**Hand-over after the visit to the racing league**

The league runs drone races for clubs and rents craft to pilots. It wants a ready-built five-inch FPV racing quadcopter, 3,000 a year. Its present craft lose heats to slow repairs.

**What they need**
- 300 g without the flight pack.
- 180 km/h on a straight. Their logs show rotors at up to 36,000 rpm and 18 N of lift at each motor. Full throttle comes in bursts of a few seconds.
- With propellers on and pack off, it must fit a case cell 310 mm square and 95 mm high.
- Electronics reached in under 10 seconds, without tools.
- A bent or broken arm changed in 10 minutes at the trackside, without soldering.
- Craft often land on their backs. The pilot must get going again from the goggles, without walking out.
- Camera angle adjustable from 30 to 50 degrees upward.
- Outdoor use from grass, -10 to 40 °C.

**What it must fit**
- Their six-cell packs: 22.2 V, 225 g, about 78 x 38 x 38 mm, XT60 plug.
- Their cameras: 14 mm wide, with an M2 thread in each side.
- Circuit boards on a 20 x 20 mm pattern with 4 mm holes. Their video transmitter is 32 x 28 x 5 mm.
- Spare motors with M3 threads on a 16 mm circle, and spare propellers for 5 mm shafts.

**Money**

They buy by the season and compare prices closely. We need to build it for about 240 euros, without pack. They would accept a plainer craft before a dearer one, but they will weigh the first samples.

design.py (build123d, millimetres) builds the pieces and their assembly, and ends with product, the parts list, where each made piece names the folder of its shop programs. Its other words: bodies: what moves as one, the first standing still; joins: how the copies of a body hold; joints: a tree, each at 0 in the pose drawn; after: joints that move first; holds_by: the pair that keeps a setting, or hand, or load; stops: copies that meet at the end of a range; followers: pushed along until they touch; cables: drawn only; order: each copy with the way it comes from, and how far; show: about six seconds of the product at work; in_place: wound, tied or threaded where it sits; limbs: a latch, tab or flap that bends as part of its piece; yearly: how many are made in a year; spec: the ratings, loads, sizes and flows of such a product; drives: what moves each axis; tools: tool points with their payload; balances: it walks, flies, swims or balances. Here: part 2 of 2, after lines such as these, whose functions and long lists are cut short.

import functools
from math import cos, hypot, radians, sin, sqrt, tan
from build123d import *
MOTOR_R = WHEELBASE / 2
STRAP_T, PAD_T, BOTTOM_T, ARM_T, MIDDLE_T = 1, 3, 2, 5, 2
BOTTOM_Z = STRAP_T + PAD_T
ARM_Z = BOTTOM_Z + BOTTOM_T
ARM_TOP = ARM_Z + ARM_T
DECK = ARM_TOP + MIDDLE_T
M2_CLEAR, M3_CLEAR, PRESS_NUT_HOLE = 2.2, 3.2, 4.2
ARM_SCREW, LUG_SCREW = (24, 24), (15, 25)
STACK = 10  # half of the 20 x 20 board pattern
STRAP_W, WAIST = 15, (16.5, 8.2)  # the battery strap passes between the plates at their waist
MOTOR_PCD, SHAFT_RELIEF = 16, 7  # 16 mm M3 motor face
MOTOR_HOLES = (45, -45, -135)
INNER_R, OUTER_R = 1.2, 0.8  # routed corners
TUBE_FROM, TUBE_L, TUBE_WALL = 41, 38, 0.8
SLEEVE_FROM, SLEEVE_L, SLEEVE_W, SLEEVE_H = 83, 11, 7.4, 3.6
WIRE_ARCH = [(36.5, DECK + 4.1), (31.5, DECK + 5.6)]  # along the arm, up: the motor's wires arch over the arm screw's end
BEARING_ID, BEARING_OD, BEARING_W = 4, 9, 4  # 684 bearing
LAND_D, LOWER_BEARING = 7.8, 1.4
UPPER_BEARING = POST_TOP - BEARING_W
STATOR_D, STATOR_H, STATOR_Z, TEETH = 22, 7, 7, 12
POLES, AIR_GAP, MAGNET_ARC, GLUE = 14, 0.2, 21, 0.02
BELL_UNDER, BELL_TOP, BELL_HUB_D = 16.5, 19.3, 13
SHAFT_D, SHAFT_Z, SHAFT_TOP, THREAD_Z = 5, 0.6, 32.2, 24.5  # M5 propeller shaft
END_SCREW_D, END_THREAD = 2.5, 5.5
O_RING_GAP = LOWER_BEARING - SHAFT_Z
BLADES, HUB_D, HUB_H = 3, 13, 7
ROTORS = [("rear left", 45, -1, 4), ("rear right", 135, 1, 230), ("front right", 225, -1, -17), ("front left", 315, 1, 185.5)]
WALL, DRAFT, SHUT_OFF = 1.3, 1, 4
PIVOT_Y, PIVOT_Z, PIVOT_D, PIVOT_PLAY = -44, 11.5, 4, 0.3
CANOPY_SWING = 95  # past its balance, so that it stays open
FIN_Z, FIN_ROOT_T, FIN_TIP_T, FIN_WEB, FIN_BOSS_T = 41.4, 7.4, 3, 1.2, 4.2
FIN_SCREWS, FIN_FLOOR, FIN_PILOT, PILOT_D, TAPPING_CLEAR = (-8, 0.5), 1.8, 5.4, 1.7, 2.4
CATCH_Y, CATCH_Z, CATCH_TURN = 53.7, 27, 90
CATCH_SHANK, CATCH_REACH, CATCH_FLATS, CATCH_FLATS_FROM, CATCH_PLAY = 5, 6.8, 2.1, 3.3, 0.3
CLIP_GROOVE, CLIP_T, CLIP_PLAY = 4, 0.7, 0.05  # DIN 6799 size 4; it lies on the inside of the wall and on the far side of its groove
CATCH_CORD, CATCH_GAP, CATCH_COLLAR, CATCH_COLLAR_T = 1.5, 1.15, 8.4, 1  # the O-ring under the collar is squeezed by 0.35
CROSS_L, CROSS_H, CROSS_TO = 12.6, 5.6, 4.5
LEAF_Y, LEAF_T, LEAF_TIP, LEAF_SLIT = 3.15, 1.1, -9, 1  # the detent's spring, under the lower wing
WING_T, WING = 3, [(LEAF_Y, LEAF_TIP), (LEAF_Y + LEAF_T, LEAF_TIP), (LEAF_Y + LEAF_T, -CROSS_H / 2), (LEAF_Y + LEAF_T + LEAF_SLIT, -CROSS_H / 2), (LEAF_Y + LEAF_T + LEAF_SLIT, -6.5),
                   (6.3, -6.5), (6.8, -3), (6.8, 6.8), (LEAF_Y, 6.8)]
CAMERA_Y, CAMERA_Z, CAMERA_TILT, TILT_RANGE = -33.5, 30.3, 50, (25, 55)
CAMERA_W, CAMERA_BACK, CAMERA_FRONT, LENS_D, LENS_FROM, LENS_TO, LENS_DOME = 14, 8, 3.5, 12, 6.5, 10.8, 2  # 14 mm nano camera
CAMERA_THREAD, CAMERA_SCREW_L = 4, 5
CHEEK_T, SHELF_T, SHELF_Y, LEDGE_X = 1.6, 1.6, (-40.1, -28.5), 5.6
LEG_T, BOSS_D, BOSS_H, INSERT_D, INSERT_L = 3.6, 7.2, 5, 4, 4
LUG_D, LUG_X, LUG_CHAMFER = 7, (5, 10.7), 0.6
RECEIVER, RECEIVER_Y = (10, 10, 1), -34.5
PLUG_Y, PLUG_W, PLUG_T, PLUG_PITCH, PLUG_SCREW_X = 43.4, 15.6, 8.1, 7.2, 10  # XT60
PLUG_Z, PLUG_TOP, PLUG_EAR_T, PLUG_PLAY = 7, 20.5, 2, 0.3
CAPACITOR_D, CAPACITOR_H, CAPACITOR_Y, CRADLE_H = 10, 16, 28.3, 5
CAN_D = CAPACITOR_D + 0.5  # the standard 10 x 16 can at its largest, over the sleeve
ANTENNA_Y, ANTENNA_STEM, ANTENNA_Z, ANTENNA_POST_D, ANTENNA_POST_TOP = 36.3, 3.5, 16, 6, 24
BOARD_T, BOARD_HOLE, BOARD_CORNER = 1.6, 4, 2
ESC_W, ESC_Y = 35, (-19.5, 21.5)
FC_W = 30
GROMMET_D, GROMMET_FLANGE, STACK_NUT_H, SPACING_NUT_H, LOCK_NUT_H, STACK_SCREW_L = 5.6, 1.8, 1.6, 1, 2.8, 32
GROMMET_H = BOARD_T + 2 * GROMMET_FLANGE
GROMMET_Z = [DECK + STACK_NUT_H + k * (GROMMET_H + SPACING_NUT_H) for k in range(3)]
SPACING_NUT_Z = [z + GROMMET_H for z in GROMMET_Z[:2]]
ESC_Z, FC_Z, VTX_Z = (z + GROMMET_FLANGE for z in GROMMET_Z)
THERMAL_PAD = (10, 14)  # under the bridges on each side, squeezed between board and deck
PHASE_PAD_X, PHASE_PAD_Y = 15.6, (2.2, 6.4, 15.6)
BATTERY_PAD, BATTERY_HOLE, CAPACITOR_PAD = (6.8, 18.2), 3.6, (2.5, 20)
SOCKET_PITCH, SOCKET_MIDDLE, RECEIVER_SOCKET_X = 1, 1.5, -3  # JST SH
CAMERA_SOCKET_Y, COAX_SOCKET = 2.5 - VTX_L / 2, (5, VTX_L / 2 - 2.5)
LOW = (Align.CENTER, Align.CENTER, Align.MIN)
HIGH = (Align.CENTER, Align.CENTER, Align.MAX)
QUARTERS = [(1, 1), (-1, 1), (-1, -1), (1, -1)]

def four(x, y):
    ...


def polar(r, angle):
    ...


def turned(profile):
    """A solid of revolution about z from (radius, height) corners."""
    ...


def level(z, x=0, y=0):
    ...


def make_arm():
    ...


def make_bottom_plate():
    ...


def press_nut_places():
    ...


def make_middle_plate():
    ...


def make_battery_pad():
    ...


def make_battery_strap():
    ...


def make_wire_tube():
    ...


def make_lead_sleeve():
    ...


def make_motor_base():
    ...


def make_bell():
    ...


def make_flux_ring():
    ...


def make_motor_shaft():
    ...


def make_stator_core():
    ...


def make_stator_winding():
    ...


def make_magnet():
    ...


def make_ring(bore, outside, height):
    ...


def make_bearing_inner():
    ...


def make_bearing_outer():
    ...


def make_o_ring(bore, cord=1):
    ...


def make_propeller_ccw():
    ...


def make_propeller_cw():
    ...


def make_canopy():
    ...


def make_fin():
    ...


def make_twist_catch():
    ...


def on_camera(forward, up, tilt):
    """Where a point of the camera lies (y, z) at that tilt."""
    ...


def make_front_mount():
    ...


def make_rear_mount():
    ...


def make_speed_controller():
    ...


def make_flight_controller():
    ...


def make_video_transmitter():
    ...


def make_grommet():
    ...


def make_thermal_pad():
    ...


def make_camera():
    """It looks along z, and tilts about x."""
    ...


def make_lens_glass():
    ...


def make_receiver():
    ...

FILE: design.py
def make_antenna():
    return turned([(0, 0), (ANTENNA_STEM / 2, 0), (ANTENNA_STEM / 2, 18), (5.5, 20), (5.5, 27), (4.5, 28.5), (0, 28.5)])


def make_capacitor():
    r = CAN_D / 2
    return turned([(0, 0), (r - 0.5, 0), (r, 0.5), (r, 12.5), (r - 0.4, 13.2), (r, 13.9), (r, CAPACITOR_H - 0.5), (r - 0.5, CAPACITOR_H), (0, CAPACITOR_H)])


def make_plug_housing():
    with BuildPart() as plug:
        with BuildSketch(level(PLUG_Z)):
            RectangleRounded(PLUG_W, PLUG_T, INNER_R)
        extrude(amount=PLUG_TOP - PLUG_Z)
        with BuildSketch(level(ARM_TOP - PLUG_EAR_T)):
            SlotCenterToCenter(2 * PLUG_SCREW_X, 4.4)
        extrude(amount=PLUG_EAR_T)
        with BuildSketch(level(PLUG_Z)):
            Polygon((-4.8, -3.3), (7, -3.3), (7, 3.3), (-4.8, 3.3), (-7, 1.3), (-7, -1.3), align=None)  # XT60: the square end is plus (red lead), the chamfered end minus
        extrude(amount=8, mode=Mode.SUBTRACT)
        with GridLocations(2 * PLUG_SCREW_X, 0, 2, 1):
            Cylinder(TAPPING_CLEAR / 2, PLUG_TOP, align=LOW, mode=Mode.SUBTRACT)
        with GridLocations(PLUG_PITCH, 0, 2, 1):
            Cylinder(1.75, PLUG_TOP, align=LOW, mode=Mode.SUBTRACT)
    return plug.part


def make_plug_pin():
    return turned([(0, PLUG_Z + 1), (1.3, PLUG_Z + 1), (1.75, PLUG_Z + 1.6), (1.75, PLUG_TOP + 3.5), (1.3, PLUG_TOP + 3.5), (1.3, PLUG_TOP + 0.5), (0, PLUG_TOP + 0.5)])


# ======== Standard fasteners

def hexagon(across_flats):
    with BuildSketch() as sketch:
        RegularPolygon(across_flats / 2, 6, major_radius=False)
    return sketch.sketch


def make_screw(d, length, head, socket=None, pointed=False):
    """head: its (radius, height) corners from the rim up. Without a hexagon socket it has a cross recess."""
    tip = (0.2, 0.8 * d) if pointed else (0.38 * d, 0.12 * d)
    top = head[-1][1]
    with BuildPart() as screw:
        add(turned([(0, -length), (tip[0], -length), (d / 2, tip[1] - length), (d / 2, 0), (head[0][0], 0), *head, (0, top)]))
        with BuildSketch(level(top)):
            if socket:
                add(hexagon(socket))
            else:
                Rectangle(2, 0.5)
                Rectangle(0.5, 2)
        extrude(amount=-0.6 * top, mode=Mode.SUBTRACT)
    return screw.part


def make_button_screw(d, length):
    k = d / 3
    return make_screw(d, length, [(r * k, z * k) for r, z in ((2.85, 0.25), (2.6, 0.7), (2, 1.3), (1.3, 1.65))], {2: 1.3, 2.5: 1.5, 3: 2}[d])


def make_tapping_screw(length):
    return make_screw(2.2, length, [(2.1, 1.05), (1.4, 1.8)], pointed=True)


def make_pivot_screw():
    with BuildPart() as screw:
        add(make_screw(3, 6, [(2.9, 0.4), (2.4, 1.2), (1.4, 1.7)], 2))
        Cylinder(PIVOT_D / 2, 2, align=HIGH)
    return screw.part


def make_nut(d, across_flats, height, collar=0.0, flange=None):
    with BuildPart() as nut:
        extrude(hexagon(across_flats), height)
        flat = across_flats / 2
        add(turned([(0, 0), (flat, 0), (1.2 * flat, 0.08 * flat), (1.2 * flat, height - 0.12 * flat), (flat, height), (0, height)]), mode=Mode.INTERSECT)
        if collar:
            add(turned([(0, height), (0.94 * flat, height), (0.94 * flat, height + 0.7 * collar), (0.8 * flat, height + collar), (0, height + collar)]))
        if flange:
            add(turned([(0, 0), (flange / 2, 0), (flange / 2, 0.8), (flat, 1.5), (0, 1.5)]))
        Hole(d / 2)
    return nut.part


def make_press_nut():
    return turned([(1.5, -0.9), (PRESS_NUT_HOLE / 2, -0.9), (PRESS_NUT_HOLE / 2, 0), (3.15, 0), (3.15, 1.5), (1.5, 1.5)])


def make_insert():
    return turned([(1.5, -INSERT_L), (INSERT_D / 2, -INSERT_L), (INSERT_D / 2, 0), (1.5, 0)])


def make_e_clip():
    with BuildPart() as clip:
        with BuildSketch():
            Circle(4.5)
            Circle(CLIP_GROOVE / 2, mode=Mode.SUBTRACT)
            Polygon((0, -1.6), (2, -1.6), (5, -2), (5, 2), (2, 1.6), (0, 1.6), align=None, mode=Mode.SUBTRACT)
        extrude(amount=CLIP_T)
    return clip.part


# ======== Places

DOWN = Rot(180, 0, 0)
ARMS = [Rot(0, 0, heading) for _, heading, _, _ in ROTORS]
# The arms that turn anticlockwise rotors lie the other way up, so that each prong points fore or aft.
ARM_PLACES = [arm * (Pos(0, 0, ARM_Z) if spin < 0 else Pos(0, 0, ARM_TOP) * DOWN) for arm, (_, _, spin, _) in zip(ARMS, ROTORS)]
MOTORS = [arm * Pos(MOTOR_R, 0, ARM_TOP) for arm in ARMS]
HUBS = [Pos(motor.position) * Rot(0, 0, rotor[3]) for motor, rotor in zip(MOTORS, ROTORS)]
MOTOR_SCREWS = [motor * Pos(*polar(MOTOR_PCD / 2, -rotor[2] * a), -ARM_T) * DOWN for motor, rotor in zip(MOTORS, ROTORS) for a in MOTOR_HOLES]
CAMERA = Pos(0, CAMERA_Y, CAMERA_Z) * Rot(90 - CAMERA_TILT, 0, 0)
CATCH = Pos(0, CATCH_Y, CATCH_Z)


def sideways(x, y, z):
    return [Pos(side * x, y, z) * Rot(0, side * 90, 0) for side in (1, -1)]


if __name__ == "__main__":
    arm, tube, sleeve = make_arm(), make_wire_tube(), make_lead_sleeve()
    base, core, winding, inner, outer = make_motor_base(), make_stator_core(), make_stator_winding(), make_bearing_inner(), make_bearing_outer()
    bell, ring, shaft, magnet = make_bell(), make_flux_ring(), make_motor_shaft(), make_magnet()
    ccw, cw, prop_nut = make_propeller_ccw(), make_propeller_cw(), make_nut(SHAFT_D, 8, 4, 1.8, 11.8)
    shaft_o_ring, washer, end_screw = make_o_ring(BEARING_ID), make_ring(2.7, 6, 0.5), make_button_screw(END_SCREW_D, 5)
    motor_screw, arm_screw, mount_screw = make_button_screw(3, 8), make_button_screw(3, 12), make_button_screw(3, 14)
    stack_screw, camera_screw = make_screw(2, STACK_SCREW_L, [(1.9, 1.8), (1.75, 2)], 1.5), make_button_screw(2, CAMERA_SCREW_L)
    fin_screw, plug_screw, pivot_screw = make_tapping_screw(6.5), make_tapping_screw(9.5), make_pivot_screw()
    stack_nut, lock_nut, press_nut, insert = make_nut(2, 4, STACK_NUT_H), make_nut(2, 4, STACK_NUT_H, LOCK_NUT_H - STACK_NUT_H), make_press_nut(), make_insert()
    grommet, spacing_nut, plug_pin, thermal_pad = make_grommet(), make_nut(2, 4, SPACING_NUT_H), make_plug_pin(), make_thermal_pad()
    assembly = Compound(children=[
        Pos(0, 0, BOTTOM_Z) * make_bottom_plate(),  # Bottom plate-1
        Pos(0, 0, ARM_TOP) * make_middle_plate(),  # Middle plate-1
        Pos(0, 0, STRAP_T) * make_battery_pad(),  # Battery pad-1
        Pos(0, 0, 0) * make_battery_strap(),  # Battery strap-1
        *[place * arm for place in ARM_PLACES],  # Arm
        *[Pos(x, y, DECK) * press_nut for x, y in press_nut_places()],  # Press nut
        *[Pos(x, y, BOTTOM_Z) * DOWN * arm_screw for x, y in press_nut_places()],  # Arm screw, thread lock
        *[Pos(x, y, BOTTOM_Z) * DOWN * mount_screw for x, y in four(*LUG_SCREW)[2:]],  # Mount screw, thread lock
        *[place * Pos(TUBE_FROM, 0, ARM_TOP) * tube for place in ARMS],  # Wire tube
        *[place * Pos(SLEEVE_FROM, 0, ARM_TOP) * sleeve for place in ARMS],  # Lead sleeve
        *[place * base for place in MOTORS],  # Motor base
        *[place * motor_screw for place in MOTOR_SCREWS],  # Motor screw, thread lock
        *[place * core for place in MOTORS],  # Stator core
        *[place * winding for place in MOTORS],  # Stator winding
        *[place * Pos(0, 0, z) * outer for place in MOTORS for z in (LOWER_BEARING, UPPER_BEARING)],  # Bearing outer ring
        *[place * Pos(0, 0, z) * inner for place in MOTORS for z in (LOWER_BEARING, UPPER_BEARING)],  # Bearing inner ring
        *[place * shaft for place in HUBS],  # Motor shaft
        *[place * bell for place in HUBS],  # Bell
        *[place * ring for place in HUBS],  # Flux ring
        *[place * Rot(0, 0, k * 360 / POLES) * magnet for place in HUBS for k in range(POLES)],  # Magnet
        *[place * Pos(0, 0, SHAFT_Z + O_RING_GAP / 2) * shaft_o_ring for place in HUBS],  # Shaft O-ring
        *[place * Pos(0, 0, SHAFT_Z - 0.5) * washer for place in HUBS],  # Shaft washer
        *[place * Pos(0, 0, SHAFT_Z - 0.5) * DOWN * end_screw for place in HUBS],  # Shaft screw, thread lock
        *[place * Pos(0, 0, BELL_TOP) * cw for place in HUBS[0::2]],  # Propeller CW
        *[place * Pos(0, 0, BELL_TOP) * ccw for place in HUBS[1::2]],  # Propeller CCW
        *[place * Pos(0, 0, BELL_TOP + HUB_H) * prop_nut for place in HUBS],  # Propeller nut
        *[Pos(x, y, BOTTOM_Z) * DOWN * stack_screw for x, y in four(STACK, STACK)],  # Stack screw
        *[Pos(x, y, DECK) * stack_nut for x, y in four(STACK, STACK)],  # Stack nut
        *[Pos(x, y, z) * spacing_nut for z in SPACING_NUT_Z for x, y in four(STACK, STACK)],  # Spacing nut
        *[Pos(x, y, z) * grommet for z in GROMMET_Z for x, y in four(STACK, STACK)],  # Grommet
        *[Pos(x, y, GROMMET_Z[2] + GROMMET_H) * lock_nut for x, y in four(STACK, STACK)],  # Stack lock nut
        *[Pos(side * (WAIST[0] - THERMAL_PAD[0] / 2), 0, DECK) * thermal_pad for side in (1, -1)],  # Thermal pad
        Pos(0, 0, ESC_Z) * make_speed_controller(),  # Speed controller-1
        Pos(0, 0, FC_Z) * make_flight_controller(),  # Flight controller-1
        Pos(0, 0, VTX_Z) * make_video_transmitter(),  # Video transmitter-1
        Pos(0, 0, 0) * make_front_mount(),  # Front mount-1
        *[Pos(x, y, DECK) * DOWN * insert for x, y in four(*LUG_SCREW)[2:]],  # Insert
        *[place * insert for place in sideways(LUG_X[1], PIVOT_Y, PIVOT_Z)],  # Insert
        Pos(0, RECEIVER_Y, DECK + SHELF_T) * make_receiver(),  # Receiver-1
        CAMERA * make_camera(),  # Camera-1
        CAMERA * make_lens_glass(),  # Camera lens-1
        *[place * camera_screw for place in sideways(CAMERA_W / 2 + CHEEK_T, CAMERA_Y, CAMERA_Z)],  # Camera screw
        Pos(0, 0, 0) * make_rear_mount(),  # Rear mount-1
        Pos(0, PLUG_Y, 0) * make_plug_housing(),  # Battery plug-1
        *[Pos(side * PLUG_PITCH / 2, PLUG_Y, 0) * plug_pin for side in (1, -1)],  # Battery plug pin
        *[Pos(side * PLUG_SCREW_X, PLUG_Y, ARM_TOP - PLUG_EAR_T) * DOWN * plug_screw for side in (1, -1)],  # Plug screw
        Pos(0, CAPACITOR_Y, DECK) * make_capacitor(),  # Capacitor-1
        Pos(0, ANTENNA_Y, ANTENNA_Z) * make_antenna(),  # Video antenna-1
        Pos(0, 0, 0) * make_canopy(),  # Canopy-1
        Pos(0, 0, 0) * make_fin(),  # Fin-1
        *[Pos(0, y, FIN_Z - FIN_FLOOR) * DOWN * fin_screw for y in FIN_SCREWS],  # Fin screw
        *[place * pivot_screw for place in sideways(LUG_X[1] + 2, PIVOT_Y, PIVOT_Z)],  # Pivot screw, thread lock
        CATCH * make_twist_catch(),  # Twist catch-1
        CATCH * Pos(0, CATCH_GAP / 2, 0) * Rot(90, 0, 0) * make_o_ring(CATCH_SHANK, CATCH_CORD),  # Catch O-ring-1
        CATCH * Pos(0, -WALL, 0) * Rot(90, 0, 90) * make_e_clip(),  # Catch clip-1
    ])


# ======== The product

UP, BELOW = [0, 0, 1], [0, 0, -1]


def copies(piece, count, first=1):
    return [f"{piece}-{k}" for k in range(first, first + count)]


def of_motor(piece, m, each=1):
    """The copies of a piece that belong to motor m (0 to 3)."""
    return copies(piece, each, m * each + 1)


def propeller(m):
    return f"Propeller {'CCW' if m % 2 else 'CW'}-{m // 2 + 1}"


def put(names, way=UP, travel=30, **more):
    return {"put": [names] if isinstance(names, str) else names, "from": way, "travel": travel, **more}


def along_arm(m, u, v, z):
    return [round(c, 2) for c in (ARMS[m] * Pos(u, v, z)).position]


def thread(male, d, pitch, start, end):
    return {"male": male, "d": d, "pitch": pitch, "from": start, "to": end}


def motor_steps(m):
    (lower, upper), (lower_inner, upper_inner) = of_motor("Bearing outer ring", m, 2), of_motor("Bearing inner ring", m, 2)
    name = ROTORS[m][0]
    # Each rotor is balanced in two planes, with epoxy compound under the bell's rim, before it goes into its bearings
    # It is pressed into the upper bearing while the lower seat is still empty, so that a 5.5 mm tube backs that inner ring; the lower bearing follows, with the base held by its feet.
    return [{"group": f"{name} rotor", "steps": [{"put": of_motor("Flux ring", m)}, put(of_motor("Bell", m), BELOW, 15), put(of_motor("Magnet", m, POLES), BELOW, 12), put(of_motor("Motor shaft", m), BELOW, 30)]},
            {"group": f"{name} motor", "steps": [{"put": of_motor("Motor base", m)}, put([upper, upper_inner], UP, 8),
                                                 put(of_motor("Stator core", m) + of_motor("Stator winding", m), UP, 14), put(f"@{name} rotor", UP, 20), put([lower, lower_inner], BELOW, 8),
                                                 *[put(of_motor(piece, m), BELOW, 8) for piece in ("Shaft O-ring", "Shaft washer", "Shaft screw, thread lock")]]}]


def motor_joins(m):
    n = m + 1
    return [[f"Stator core-{n}", f"Motor base-{n}", "glue"], [f"Bell-{n}", f"Motor shaft-{n}", "press"], [f"Bell-{n}", f"Flux ring-{n}", "press"],
            [f"Wire tube-{n}", f"Arm-{n}", "glue"],  # double-sided tape
            *[[ring, f"Motor base-{n}", "press"] for ring in of_motor("Bearing outer ring", m, 2)],
            [of_motor("Bearing inner ring", m, 2)[1], f"Motor shaft-{n}", "press"],
            *[[magnet, f"Flux ring-{n}", "glue"] for magnet in of_motor("Magnet", m, POLES)]]


def rotor_body(m):
    single = ("Motor shaft", "Bell", "Flux ring", "Shaft O-ring", "Shaft washer", "Shaft screw, thread lock", "Propeller nut")
    return [f"{piece}-{m + 1}" for piece in single] + of_motor("Magnet", m, POLES) + of_motor("Bearing inner ring", m, 2) + [propeller(m)]


def cable(d, finish, *points):
    """A cable on the frame through those points, heading at each from the one before toward the one after."""
    ways = [Vector(b) - Vector(a) for a, b in zip(points[:1] + points[:-1], points[1:] + points[-1:])]
    return {"d": d, "finish": finish, "through": [["frame", list(p), [round(c, 3) for c in way.normalized()]] for p, way in zip(points, ways)]}


def phase_wire(m, k):
    """20 AWG from the winding through sleeve, tube and shoulder to the speed controller's pad k."""
    sx, sy = QUARTERS[m]
    v, top = sx * sy * 1.8 * (k - 1), ESC_Z + BOARD_T
    on_arm = [(MOTOR_R - 8.2, ARM_TOP + 5.3), (MOTOR_R - 9, ARM_TOP + 3.2), (SLEEVE_FROM + SLEEVE_L - 0.6, ARM_TOP + 1.8), (SLEEVE_FROM + 6, ARM_TOP + 1.7), (TUBE_FROM + TUBE_L - 4, ARM_TOP + 1.8), (TUBE_FROM + 10, ARM_TOP + 1.9),
              (TUBE_FROM + 3, ARM_TOP + 1.8), (TUBE_FROM, ARM_TOP + 2.7), *WIRE_ARCH]
    inside = [[(20.2, 15.4, top - 0.4), (19.4, 9, top + 0.2), (18.2, 4.8, top + 0.7)], [(20.4, 18.6, top + 1), (17.8, 12.5, top + 1.4)], [(19, 20.8, top + 1.1)]][k]
    end = (PHASE_PAD_X, PHASE_PAD_Y[k], top + 0.85)
    return cable(1.7, "black rubber", *[along_arm(m, u, v, z) for u, z in on_arm], *[(sx * x, sy * y, z) for x, y, z in inside + [end]])


def supply_wires(side, finish):
    x, y = BATTERY_PAD
    top = ESC_Z + BOARD_T
    return [cable(4, finish, (side * PLUG_PITCH / 2, PLUG_Y, PLUG_TOP + 3), (side * 6, ANTENNA_Y, PLUG_TOP + 3), (side * 7.5, 28, PLUG_TOP + 1.2), (side * x, y, top + 2)),
            cable(1, finish, (side * 2.5, CAPACITOR_Y, DECK + CAPACITOR_H), (side * 2.6, CAPACITOR_Y - 2.5, DECK + CAPACITOR_H + 2.5), (side * 2.6, y + 3.4, DECK + CAPACITOR_H - 0.5), (side * CAPACITOR_PAD[0], CAPACITOR_PAD[1], top + 0.5))]

def harness(colours, x, *route):
    """30 AWG wires side by side at the sockets' pitch, along a route of (y, z)."""
    first = x - SOCKET_PITCH * (len(colours) - 1) / 2
    return [cable(0.7, f"{colour} rubber", *[(first + k * SOCKET_PITCH, y, z) for y, z in route]) for k, colour in enumerate(colours)]


def signal_leads():
    esc, under, over, vtx = ESC_Z - SOCKET_MIDDLE, FC_Z - SOCKET_MIDDLE, FC_Z + BOARD_T + SOCKET_MIDDLE, VTX_Z + BOARD_T
    edge, serial, video = FC_W / 2, ["black", "red", "white", "yellow"], ["black", "black", "red", "red", "white", "yellow"]
    (back_y, back_z), (lead_y, lead_z) = on_camera(-CAMERA_BACK, 0, CAMERA_TILT), on_camera(-CAMERA_BACK - 2, 0, CAMERA_TILT)
    mipi = cable(0.5, "black rubber", (2, CAMERA_SOCKET_Y - 1.5, vtx + 0.7), (2, -18.5, vtx + 0.4), (2, -21, 25.5), (2, -24, 22), (2, lead_y, lead_z), (2, back_y, back_z))
    for point in mipi["through"][-2:]:
        point[0] = "camera"
    return [*harness(["black", "red"] + 6 * ["white"], 0, (ESC_Y[0] + 0.5, esc), (-21, esc), (-23.4, (esc + under) / 2), (-21, under), (-18, under), (0.5 - edge, under)),
            *harness(serial, RECEIVER_SOCKET_X, (0.5 - edge, over), (-19, over), (-23.5, 22.3), (-26.5, 17.8), (RECEIVER_Y + 4.4, DECK + SHELF_T + RECEIVER[2] + 0.35)),
            *harness(video, 0, (edge - 0.5, over), (edge + 2, over), (edge + 4.2, (over + vtx) / 2 + 0.3), (edge + 2, vtx + 0.6), (edge - 0.5, vtx + 0.35)),
            mipi,
            # The coaxial lead is the antenna's own, and comes out of its stem
            cable(1.1, "grey rubber", (*COAX_SOCKET, vtx + 1.4), (5.4, 20, vtx + 2.4), (5.6, 28, vtx + 3.2), (4.6, ANTENNA_Y - 2, vtx + 3), (ANTENNA_STEM / 2, ANTENNA_Y, vtx + 2.6))]


ROTOR_NAMES = [f"{rotor[0]} rotor" for rotor in ROTORS]
BLACK, FRAME = "#1c1c1e plastic", "#202022 anodised aluminium"
# The upper bearing is tight on both rings, so the bearings have the wider C3 clearance.
BEARING, STATOR = "BEARING 684 ZZ C3", "wound 2207 brushless motor stator, 12 slots, 2050 rpm/V, 22.2 V, 40 A peak"
CAMERA_UNIT, PLUG = "nano digital FPV camera, 14 x 14 mm, 90 frames/s, with two M2 brass inserts", "XT60 male plug with two screw ears, 60 A"

product = {
    "name": "FPV racing quadcopter",
    "yearly": 3000,
    "balances": True,
    "pieces": {
        "Bottom plate": {"folder": "bottom_plate", "material": "aluminium 7075-T6", "finish": FRAME},
        "Middle plate": {"folder": "middle_plate", "material": "aluminium 7075-T6", "finish": FRAME},
        "Arm": {"folder": "arm", "material": "aluminium 7075-T6", "finish": FRAME},
        "Battery pad": {"folder": "battery_pad", "material": "rubber EPDM", "finish": "black rubber"},
        "Wire tube": {"folder": "wire_tube", "material": "PC", "finish": "clear"},
        "Motor base": {"folder": "motor_base", "material": "aluminium 7075-T6", "finish": "#2c2c2e anodised aluminium"},
        "Bell": {"folder": "bell", "material": "aluminium 7075-T6", "finish": "#12a593 anodised aluminium"},
        "Flux ring": {"folder": "flux_ring", "material": "mild steel S235", "finish": "#29292b paint"},
        "Motor shaft": {"folder": "motor_shaft", "material": "stainless steel 420", "finish": "steel",
                        "threads": [thread(True, SHAFT_D, 0.8, [0, 0, SHAFT_TOP], [0, 0, THREAD_Z]), thread(False, END_SCREW_D, 0.45, [0, 0, SHAFT_Z], [0, 0, SHAFT_Z + END_THREAD])]},
        "Propeller CW": {"folder": "propeller_cw", "material": "PC", "finish": "#5c5c5e plastic"},
        "Propeller CCW": {"folder": "propeller_ccw", "material": "PC", "finish": "#5c5c5e plastic"},
        "Canopy": {"folder": "canopy", "material": "PA6", "finish": BLACK},
        "Fin": {"folder": "fin", "material": "PA6", "finish": BLACK},
        "Twist catch": {"folder": "twist_catch", "material": "acetal (POM)", "finish": BLACK},
        "Front mount": {"folder": "front_mount", "material": "PA6-GF30", "finish": BLACK},
        "Rear mount": {"folder": "rear_mount", "material": "PA6-GF30", "finish": BLACK},
        "Speed controller": {"folder": "speed_controller", "material": "FR4"},
        "Flight controller": {"folder": "flight_controller", "material": "FR4"},
        "Stator core": {"bought": STATOR, "material": "electrical steel M270-35A", "finish": "#2f4a32 paint", "grams": 8.5},
        "Stator winding": {"bought": STATOR, "material": "copper", "finish": "copper", "grams": 4.5},
        "Magnet": {"bought": "N52SH neodymium arc magnet, 7 x 4.4 x 1.7", "finish": "nickel", "grams": 0.4},
        "Bearing outer ring": {"bought": BEARING, "material": "bearing steel 100Cr6", "finish": "steel"},
        "Bearing inner ring": {"bought": BEARING, "material": "bearing steel 100Cr6", "finish": "steel"},
        "Shaft O-ring": {"bought": "ORING 4x1"},
        "Shaft washer": {"bought": "ISO7089 M2.5"},
        "Shaft screw, thread lock": {"bought": "ISO7380 M2.5x5"},
        "Propeller nut": {"bought": "M5 flanged nylon-insert propeller lock nut, 5.8 high", "material": "aluminium 7075-T6", "finish": "#2a2a2c anodised aluminium", "grams": 0.7, "threads": [thread(False, SHAFT_D, 0.8, [0, 0, 0], [0, 0, 5.8])]},
        "Motor screw, thread lock": {"bought": "ISO7380 M3x8", "finish": "blackened steel"},
        "Arm screw, thread lock": {"bought": "ISO7380 M3x12", "finish": "blackened steel"},
        "Mount screw, thread lock": {"bought": "ISO7380 M3x14", "finish": "blackened steel"},
        "Press nut": {"bought": "CLINCH M3"},
        "Insert": {"bought": "INSERT M3x4"},
        "Stack screw": {"bought": "fully threaded socket head screw M2 x 32", "material": "alloy steel 42CrMo4", "finish": "blackened steel", "grams": 0.75,
                        "threads": [thread(True, 2, 0.4, [0, 0, 0], [0, 0, -STACK_SCREW_L])]},
        "Stack nut": {"bought": "ISO4032 M2"},
        "Spacing nut": {"bought": "ISO4035 M2"},
        "Stack lock nut": {"bought": "M2 nylon-insert lock nut, 4 across flats, 2.8 high", "material": "stainless steel 304", "finish": "steel", "grams": 0.18, "threads": [thread(False, 2, 0.4, [0, 0, 0], [0, 0, LOCK_NUT_H])]},
        "Thermal pad": {"bought": "soft insulating silicone thermal pad, adhesive on one side, 6 W/mK, 10 x 14 x 4", "material": "silicone", "finish": "#7d8790 rubber", "grams": 1.6},
        "Battery strap": {"bought": "hook-and-loop battery strap, 15 x 220", "material": "fabric", "finish": "black fabric", "grams": 3.5},
        "Grommet": {"bought": "silicone damping grommet, M2 in a 4 mm hole", "material": "silicone", "finish": "#d8601c rubber", "grams": 0.1},
        "Lead sleeve": {"bought": "adhesive-lined heat-shrink sleeve, 6 x 11", "material": "rubber", "finish": "black rubber", "grams": 0.15},
        "Video transmitter": {"bought": "HDZero Race 5.8 GHz digital video transmitter, 4 to 12 V, 200 mW", "material": "FR4", "finish": "#3a3d42 plastic", "grams": 5.5},
        "Video antenna": {"bought": "5.8 GHz left-hand circular antenna with U.FL lead", "material": "PC", "finish": "black plastic", "grams": 2},
        "Receiver": {"bought": "ExpressLRS 2.4 GHz radio receiver with ceramic antenna, 5 V", "material": "FR4", "finish": "#1f5a34 plastic", "grams": 0.5},
        "Camera": {"bought": CAMERA_UNIT, "material": "ABS", "finish": "#242426 plastic", "grams": 4.2,
                   "threads": [thread(False, 2, 0.4, [side * CAMERA_W / 2, 0, 0], [side * (CAMERA_W / 2 - CAMERA_THREAD), 0, 0]) for side in (1, -1)]},
        "Camera lens": {"bought": CAMERA_UNIT, "material": "glass", "finish": "#383a42 plastic", "grams": 0.3},
        "Camera screw": {"bought": "button head socket screw M2 x 5 with nylon locking patch, head 3.8 x 1.1", "material": "alloy steel 42CrMo4", "finish": "blackened steel", "grams": 0.17,
                         "threads": [thread(True, 2, 0.4, [0, 0, 0], [0, 0, -CAMERA_SCREW_L])]},
        "Battery plug": {"bought": PLUG, "material": "PA6", "finish": "black plastic", "grams": 1.4},
        "Battery plug pin": {"bought": PLUG, "material": "brass C360", "finish": "gold", "grams": 1.1},
        "Plug screw": {"bought": "TAPPING 2.2x9.5"},
        "Fin screw": {"bought": "TAPPING 2.2x6.5"},
        "Capacitor": {"bought": "low-ESR electrolytic capacitor 470 uF 35 V, 10 x 16", "material": "aluminium 5052-H32", "finish": "#1a2238 plastic", "grams": 2},
        "Pivot screw, thread lock": {"bought": "stainless shoulder screw M3 x 4, shoulder 4 x 2", "material": "stainless steel 304", "finish": "steel", "grams": 0.8, "threads": [thread(True, 3, 0.5, [0, 0, -2], [0, 0, -6])]},
        "Catch O-ring": {"bought": "ORING 5x1.5"},
        "Catch clip": {"bought": "DIN6799 4"},
    },
    "bodies": {
        "frame": ["Bottom plate-1"],
        **{name: rotor_body(m) for m, name in enumerate(ROTOR_NAMES)},
        "camera": ["Camera-1", "Camera lens-1", *copies("Camera screw", 2)],
        "canopy": ["Canopy-1", "Fin-1", *copies("Fin screw", 2)],
        "catch": ["Twist catch-1", "Catch O-ring-1", "Catch clip-1"],
    },
    "joins": [
        *[join for m in range(4) for join in motor_joins(m)],
        *[[nut, "Middle plate-1", "press"] for nut in copies("Press nut", 6)],
        *[[insert, "Front mount-1", "press"] for insert in copies("Insert", 4)],  # knurled, and sunk in hot
        ["Battery pad-1", "Bottom plate-1", "glue"], ["Receiver-1", "Front mount-1", "glue"],  # self-adhesive pad and foam tape
        *[[pad, "Middle plate-1", "glue"] for pad in copies("Thermal pad", 2)],  # self-adhesive on its underside
        ["Capacitor-1", "Rear mount-1", "glue"], ["Video antenna-1", "Rear mount-1", "glue"],  # a bead of silicone that peels off for a change
        ["Catch clip-1", "Twist catch-1", "snap"], ["Battery strap-1", "Bottom plate-1", "tie"],
    ],
    "joints": [
        *[{"name": name, "type": "hinge", "on": "frame", "moves": name, "at": along_arm(m, MOTOR_R, 0, ARM_TOP + STATOR_Z), "axis": [0, 0, ROTORS[m][2]]} for m, name in enumerate(ROTOR_NAMES)],
        {"name": "camera tilt", "type": "hinge", "on": "frame", "moves": "camera", "at": [0, CAMERA_Y, CAMERA_Z], "axis": [-1, 0, 0],
         "range": [tilt - CAMERA_TILT for tilt in TILT_RANGE], "holds_by": ["Camera-1", "Front mount-1"]},  # its two screws are eased to set it, and then clamp it
        {"name": "canopy", "type": "hinge", "on": "frame", "moves": "canopy", "at": [0, PIVOT_Y, PIVOT_Z], "axis": [1, 0, 0], "range": [0, CANOPY_SWING],
         "after": {"catch": CATCH_TURN}, "holds_by": "hand"},  # the front blades are turned aside first
        {"name": "catch", "type": "hinge", "on": "canopy", "moves": "catch", "at": [0, CATCH_Y, CATCH_Z], "axis": [0, -1, 0], "range": [0, CATCH_TURN], "holds_by": ["Twist catch-1", "Canopy-1"]},
    ],
    "limbs": [{"name": "detent leaf", "of": "Twist catch-1", "box": [[-WING_T, LEAF_Y - LEAF_SLIT / 2, LEAF_TIP - 1], [WING_T, LEAF_Y + LEAF_T + LEAF_SLIT / 2, -CROSS_H / 2]],
               "at": [0, CATCH_Y + LEAF_Y + LEAF_T / 2, CATCH_Z - CROSS_H / 2], "axis": [1, 0, 0], "range": [0, 7]}],
    "followers": [{"joint": "detent leaf", "between": ["detent leaf", "Canopy-1"], "toward": -1}],
    "stops": [
        *[{"joint": "camera tilt", "at": tilt - CAMERA_TILT, "between": ["Camera-1", "Front mount-1"]} for tilt in TILT_RANGE],
        {"joint": "canopy", "at": 0, "between": ["Canopy-1", "Middle plate-1"]}, {"joint": "canopy", "at": CANOPY_SWING, "between": ["Canopy-1", "Front mount-1"]},
        *[{"joint": "catch", "at": at, "between": ["Twist catch-1", "Canopy-1"]} for at in (0, CATCH_TURN)],
    ],
    # 4.66 mN m/A: 24 A lasting in the propeller's wash. Full throttle is set to draw 40 A, which gives 31,000 rpm and 17 N standing still; fast flight unloads it to 36,000 rpm
    "drives": [{"joint": name, "by": [f"Stator core-{m + 1}", f"Flux ring-{m + 1}"], "rated": 0.11, "peak": 0.19, "speed": 36000 * 6} for m, name in enumerate(ROTOR_NAMES)],
    "tools": [{"on": "Battery strap-1", "at": [0, 0, 0], "payload_kg": 0.225}],  # the flight pack, which the strap draws against the pad
    # Rails
    #   VBAT 22.2 V (25.2 V full), 160 A in bursts: six-cell pack > XT60 > two 12 AWG leads > speed controller, with the 470 uF capacitor across its pads
    #   Gate drive 10 V and logic 3.3 V, 0.1 A: regulators on the speed controller
    #   5 V, 2 A: step-down converter on the flight controller > video transmitter (and through it the camera); from the pack only
    #   4.5 V, 0.3 A: from that 5 V or from USB, through a diode each > receiver, and the 3.3 V regulator > processor and inertial sensor
    # Loads
    #   Four motors, 40 A at peak each: the speed controller's four bridges, three 20 AWG wires each; commutated by back-EMF, with no encoder or brake
    #   Speed controller: VBAT, ground, current signal and four DShot lines in an eight-way harness to the flight controller
    #   Receiver: supply, ground and a UART in a four-way lead; video transmitter: the same in a six-way lead, with supply and ground doubled, so that no plug fits another's socket
    #   Camera: flat MIPI lead; antenna: coaxial lead
    #   Stop: the radio's arming switch and failsafe cut the bridges; pulling the XT60 isolates the craft, which has no fuse or switch
    "cables": [
        *[phase_wire(m, k) for m in range(4) for k in range(3)],
        *supply_wires(1, "red rubber"), *supply_wires(-1, "black rubber"), *signal_leads(),
    ],
    "order": [
        *[step for m in range(4) for step in motor_steps(m)],
        {"group": "deck", "steps": [{"put": ["Middle plate-1"]}, put(copies("Press nut", 6), UP, 5)]},
        {"group": "front mount", "steps": [{"put": ["Front mount-1"]}, put(copies("Insert", 2), BELOW, 6), put("Insert-3", [1, 0, 0], 6), put("Insert-4", [-1, 0, 0], 6), put("Receiver-1")]},
        *[{"group": name, "steps": [{"put": [f"{name.capitalize()}-1"]}, put(copies("Grommet", 4, 4 * k + 1), UP, 6)]} for k, name in enumerate(("speed controller", "flight controller", "video transmitter"))],
        {"group": "canopy", "steps": [{"put": ["Canopy-1"]}, put("Fin-1", UP, 8), put(copies("Fin screw", 2), BELOW, 35),
                                      put("Catch O-ring-1", [0, 1, 0], 6), put("Twist catch-1", [0, 1, 0], 10), put("Catch clip-1", BELOW, 24)]},
        {"put": ["Bottom plate-1"]}, *[put(arm, UP, 10) for arm in copies("Arm", 4)], put("@deck", UP, 10), put("@front mount", UP, 15),
        put(copies("Arm screw, thread lock", 6) + copies("Mount screw, thread lock", 2) + copies("Stack screw", 4), BELOW, 34), put(copies("Stack nut", 4), UP, 25),
        put(["Battery plug-1", *copies("Battery plug pin", 2)], BELOW, 20), put("Rear mount-1", UP, 15), put(copies("Plug screw", 2), BELOW, 12),
        *[put(f"@{rotor[0]} motor", UP, 8) for rotor in ROTORS], put(copies("Motor screw, thread lock", 12), BELOW, 12),
        *[put(of_motor("Lead sleeve", m), along_arm(m, -1, 0, 0), 12) for m in range(4)],  # sleeves and tubes are threaded on the motor's wires first
        put(copies("Thermal pad", 2), UP, 6), put("@speed controller", UP, 24), put(copies("Spacing nut", 4), UP, 18), put("Capacitor-1", UP, 20),
        put("@flight controller", UP, 18), put(copies("Spacing nut", 4, 5), UP, 13),
        put("@video transmitter", UP, 11), put(copies("Stack lock nut", 4), UP, 6),
        put("Video antenna-1", UP, 12), put(["Camera-1", "Camera lens-1"], UP, 18), put("Camera screw-1", [1, 0, 0], 6), put("Camera screw-2", [-1, 0, 0], 6),
        put("@canopy", UP, 45), put("Pivot screw, thread lock-1", [1, 0, 0], 8), put("Pivot screw, thread lock-2", [-1, 0, 0], 8),  # the canopy goes on with its catch turned open
        *[put(of_motor("Wire tube", m), along_arm(m, 1, 0, 0), 3) for m in range(4)], put("Battery pad-1", BELOW, 6), {"put": ["Battery strap-1"], "in_place": "threaded"},
        put([propeller(m) for m in range(4)], UP, 16), put(copies("Propeller nut", 4), UP, 8),
    ],
    "show": [
        {"move": {"catch": CATCH_TURN}, "seconds": 0.4}, {"move": {"canopy": CANOPY_SWING}, "seconds": 1}, {"move": {"camera tilt": -20}, "seconds": 0.4}, {"move": {"camera tilt": 0}, "seconds": 0.3},
        {"move": {"canopy": 0}, "seconds": 0.7}, {"move": {"catch": 0}, "seconds": 0.3},
        {"move": {name: 2160 for name in ROTOR_NAMES}, "seconds": 3.5, "steady": True},
    ],
    "spec": {"grams": 300, "volts": 22.2, "celsius": [-10, 40], "use": "outdoor", "rpm": 36000,
             "loads": [{"on": f"Motor base-{m + 1}", "newtons": 18, "way": UP} for m in range(4)]},
}
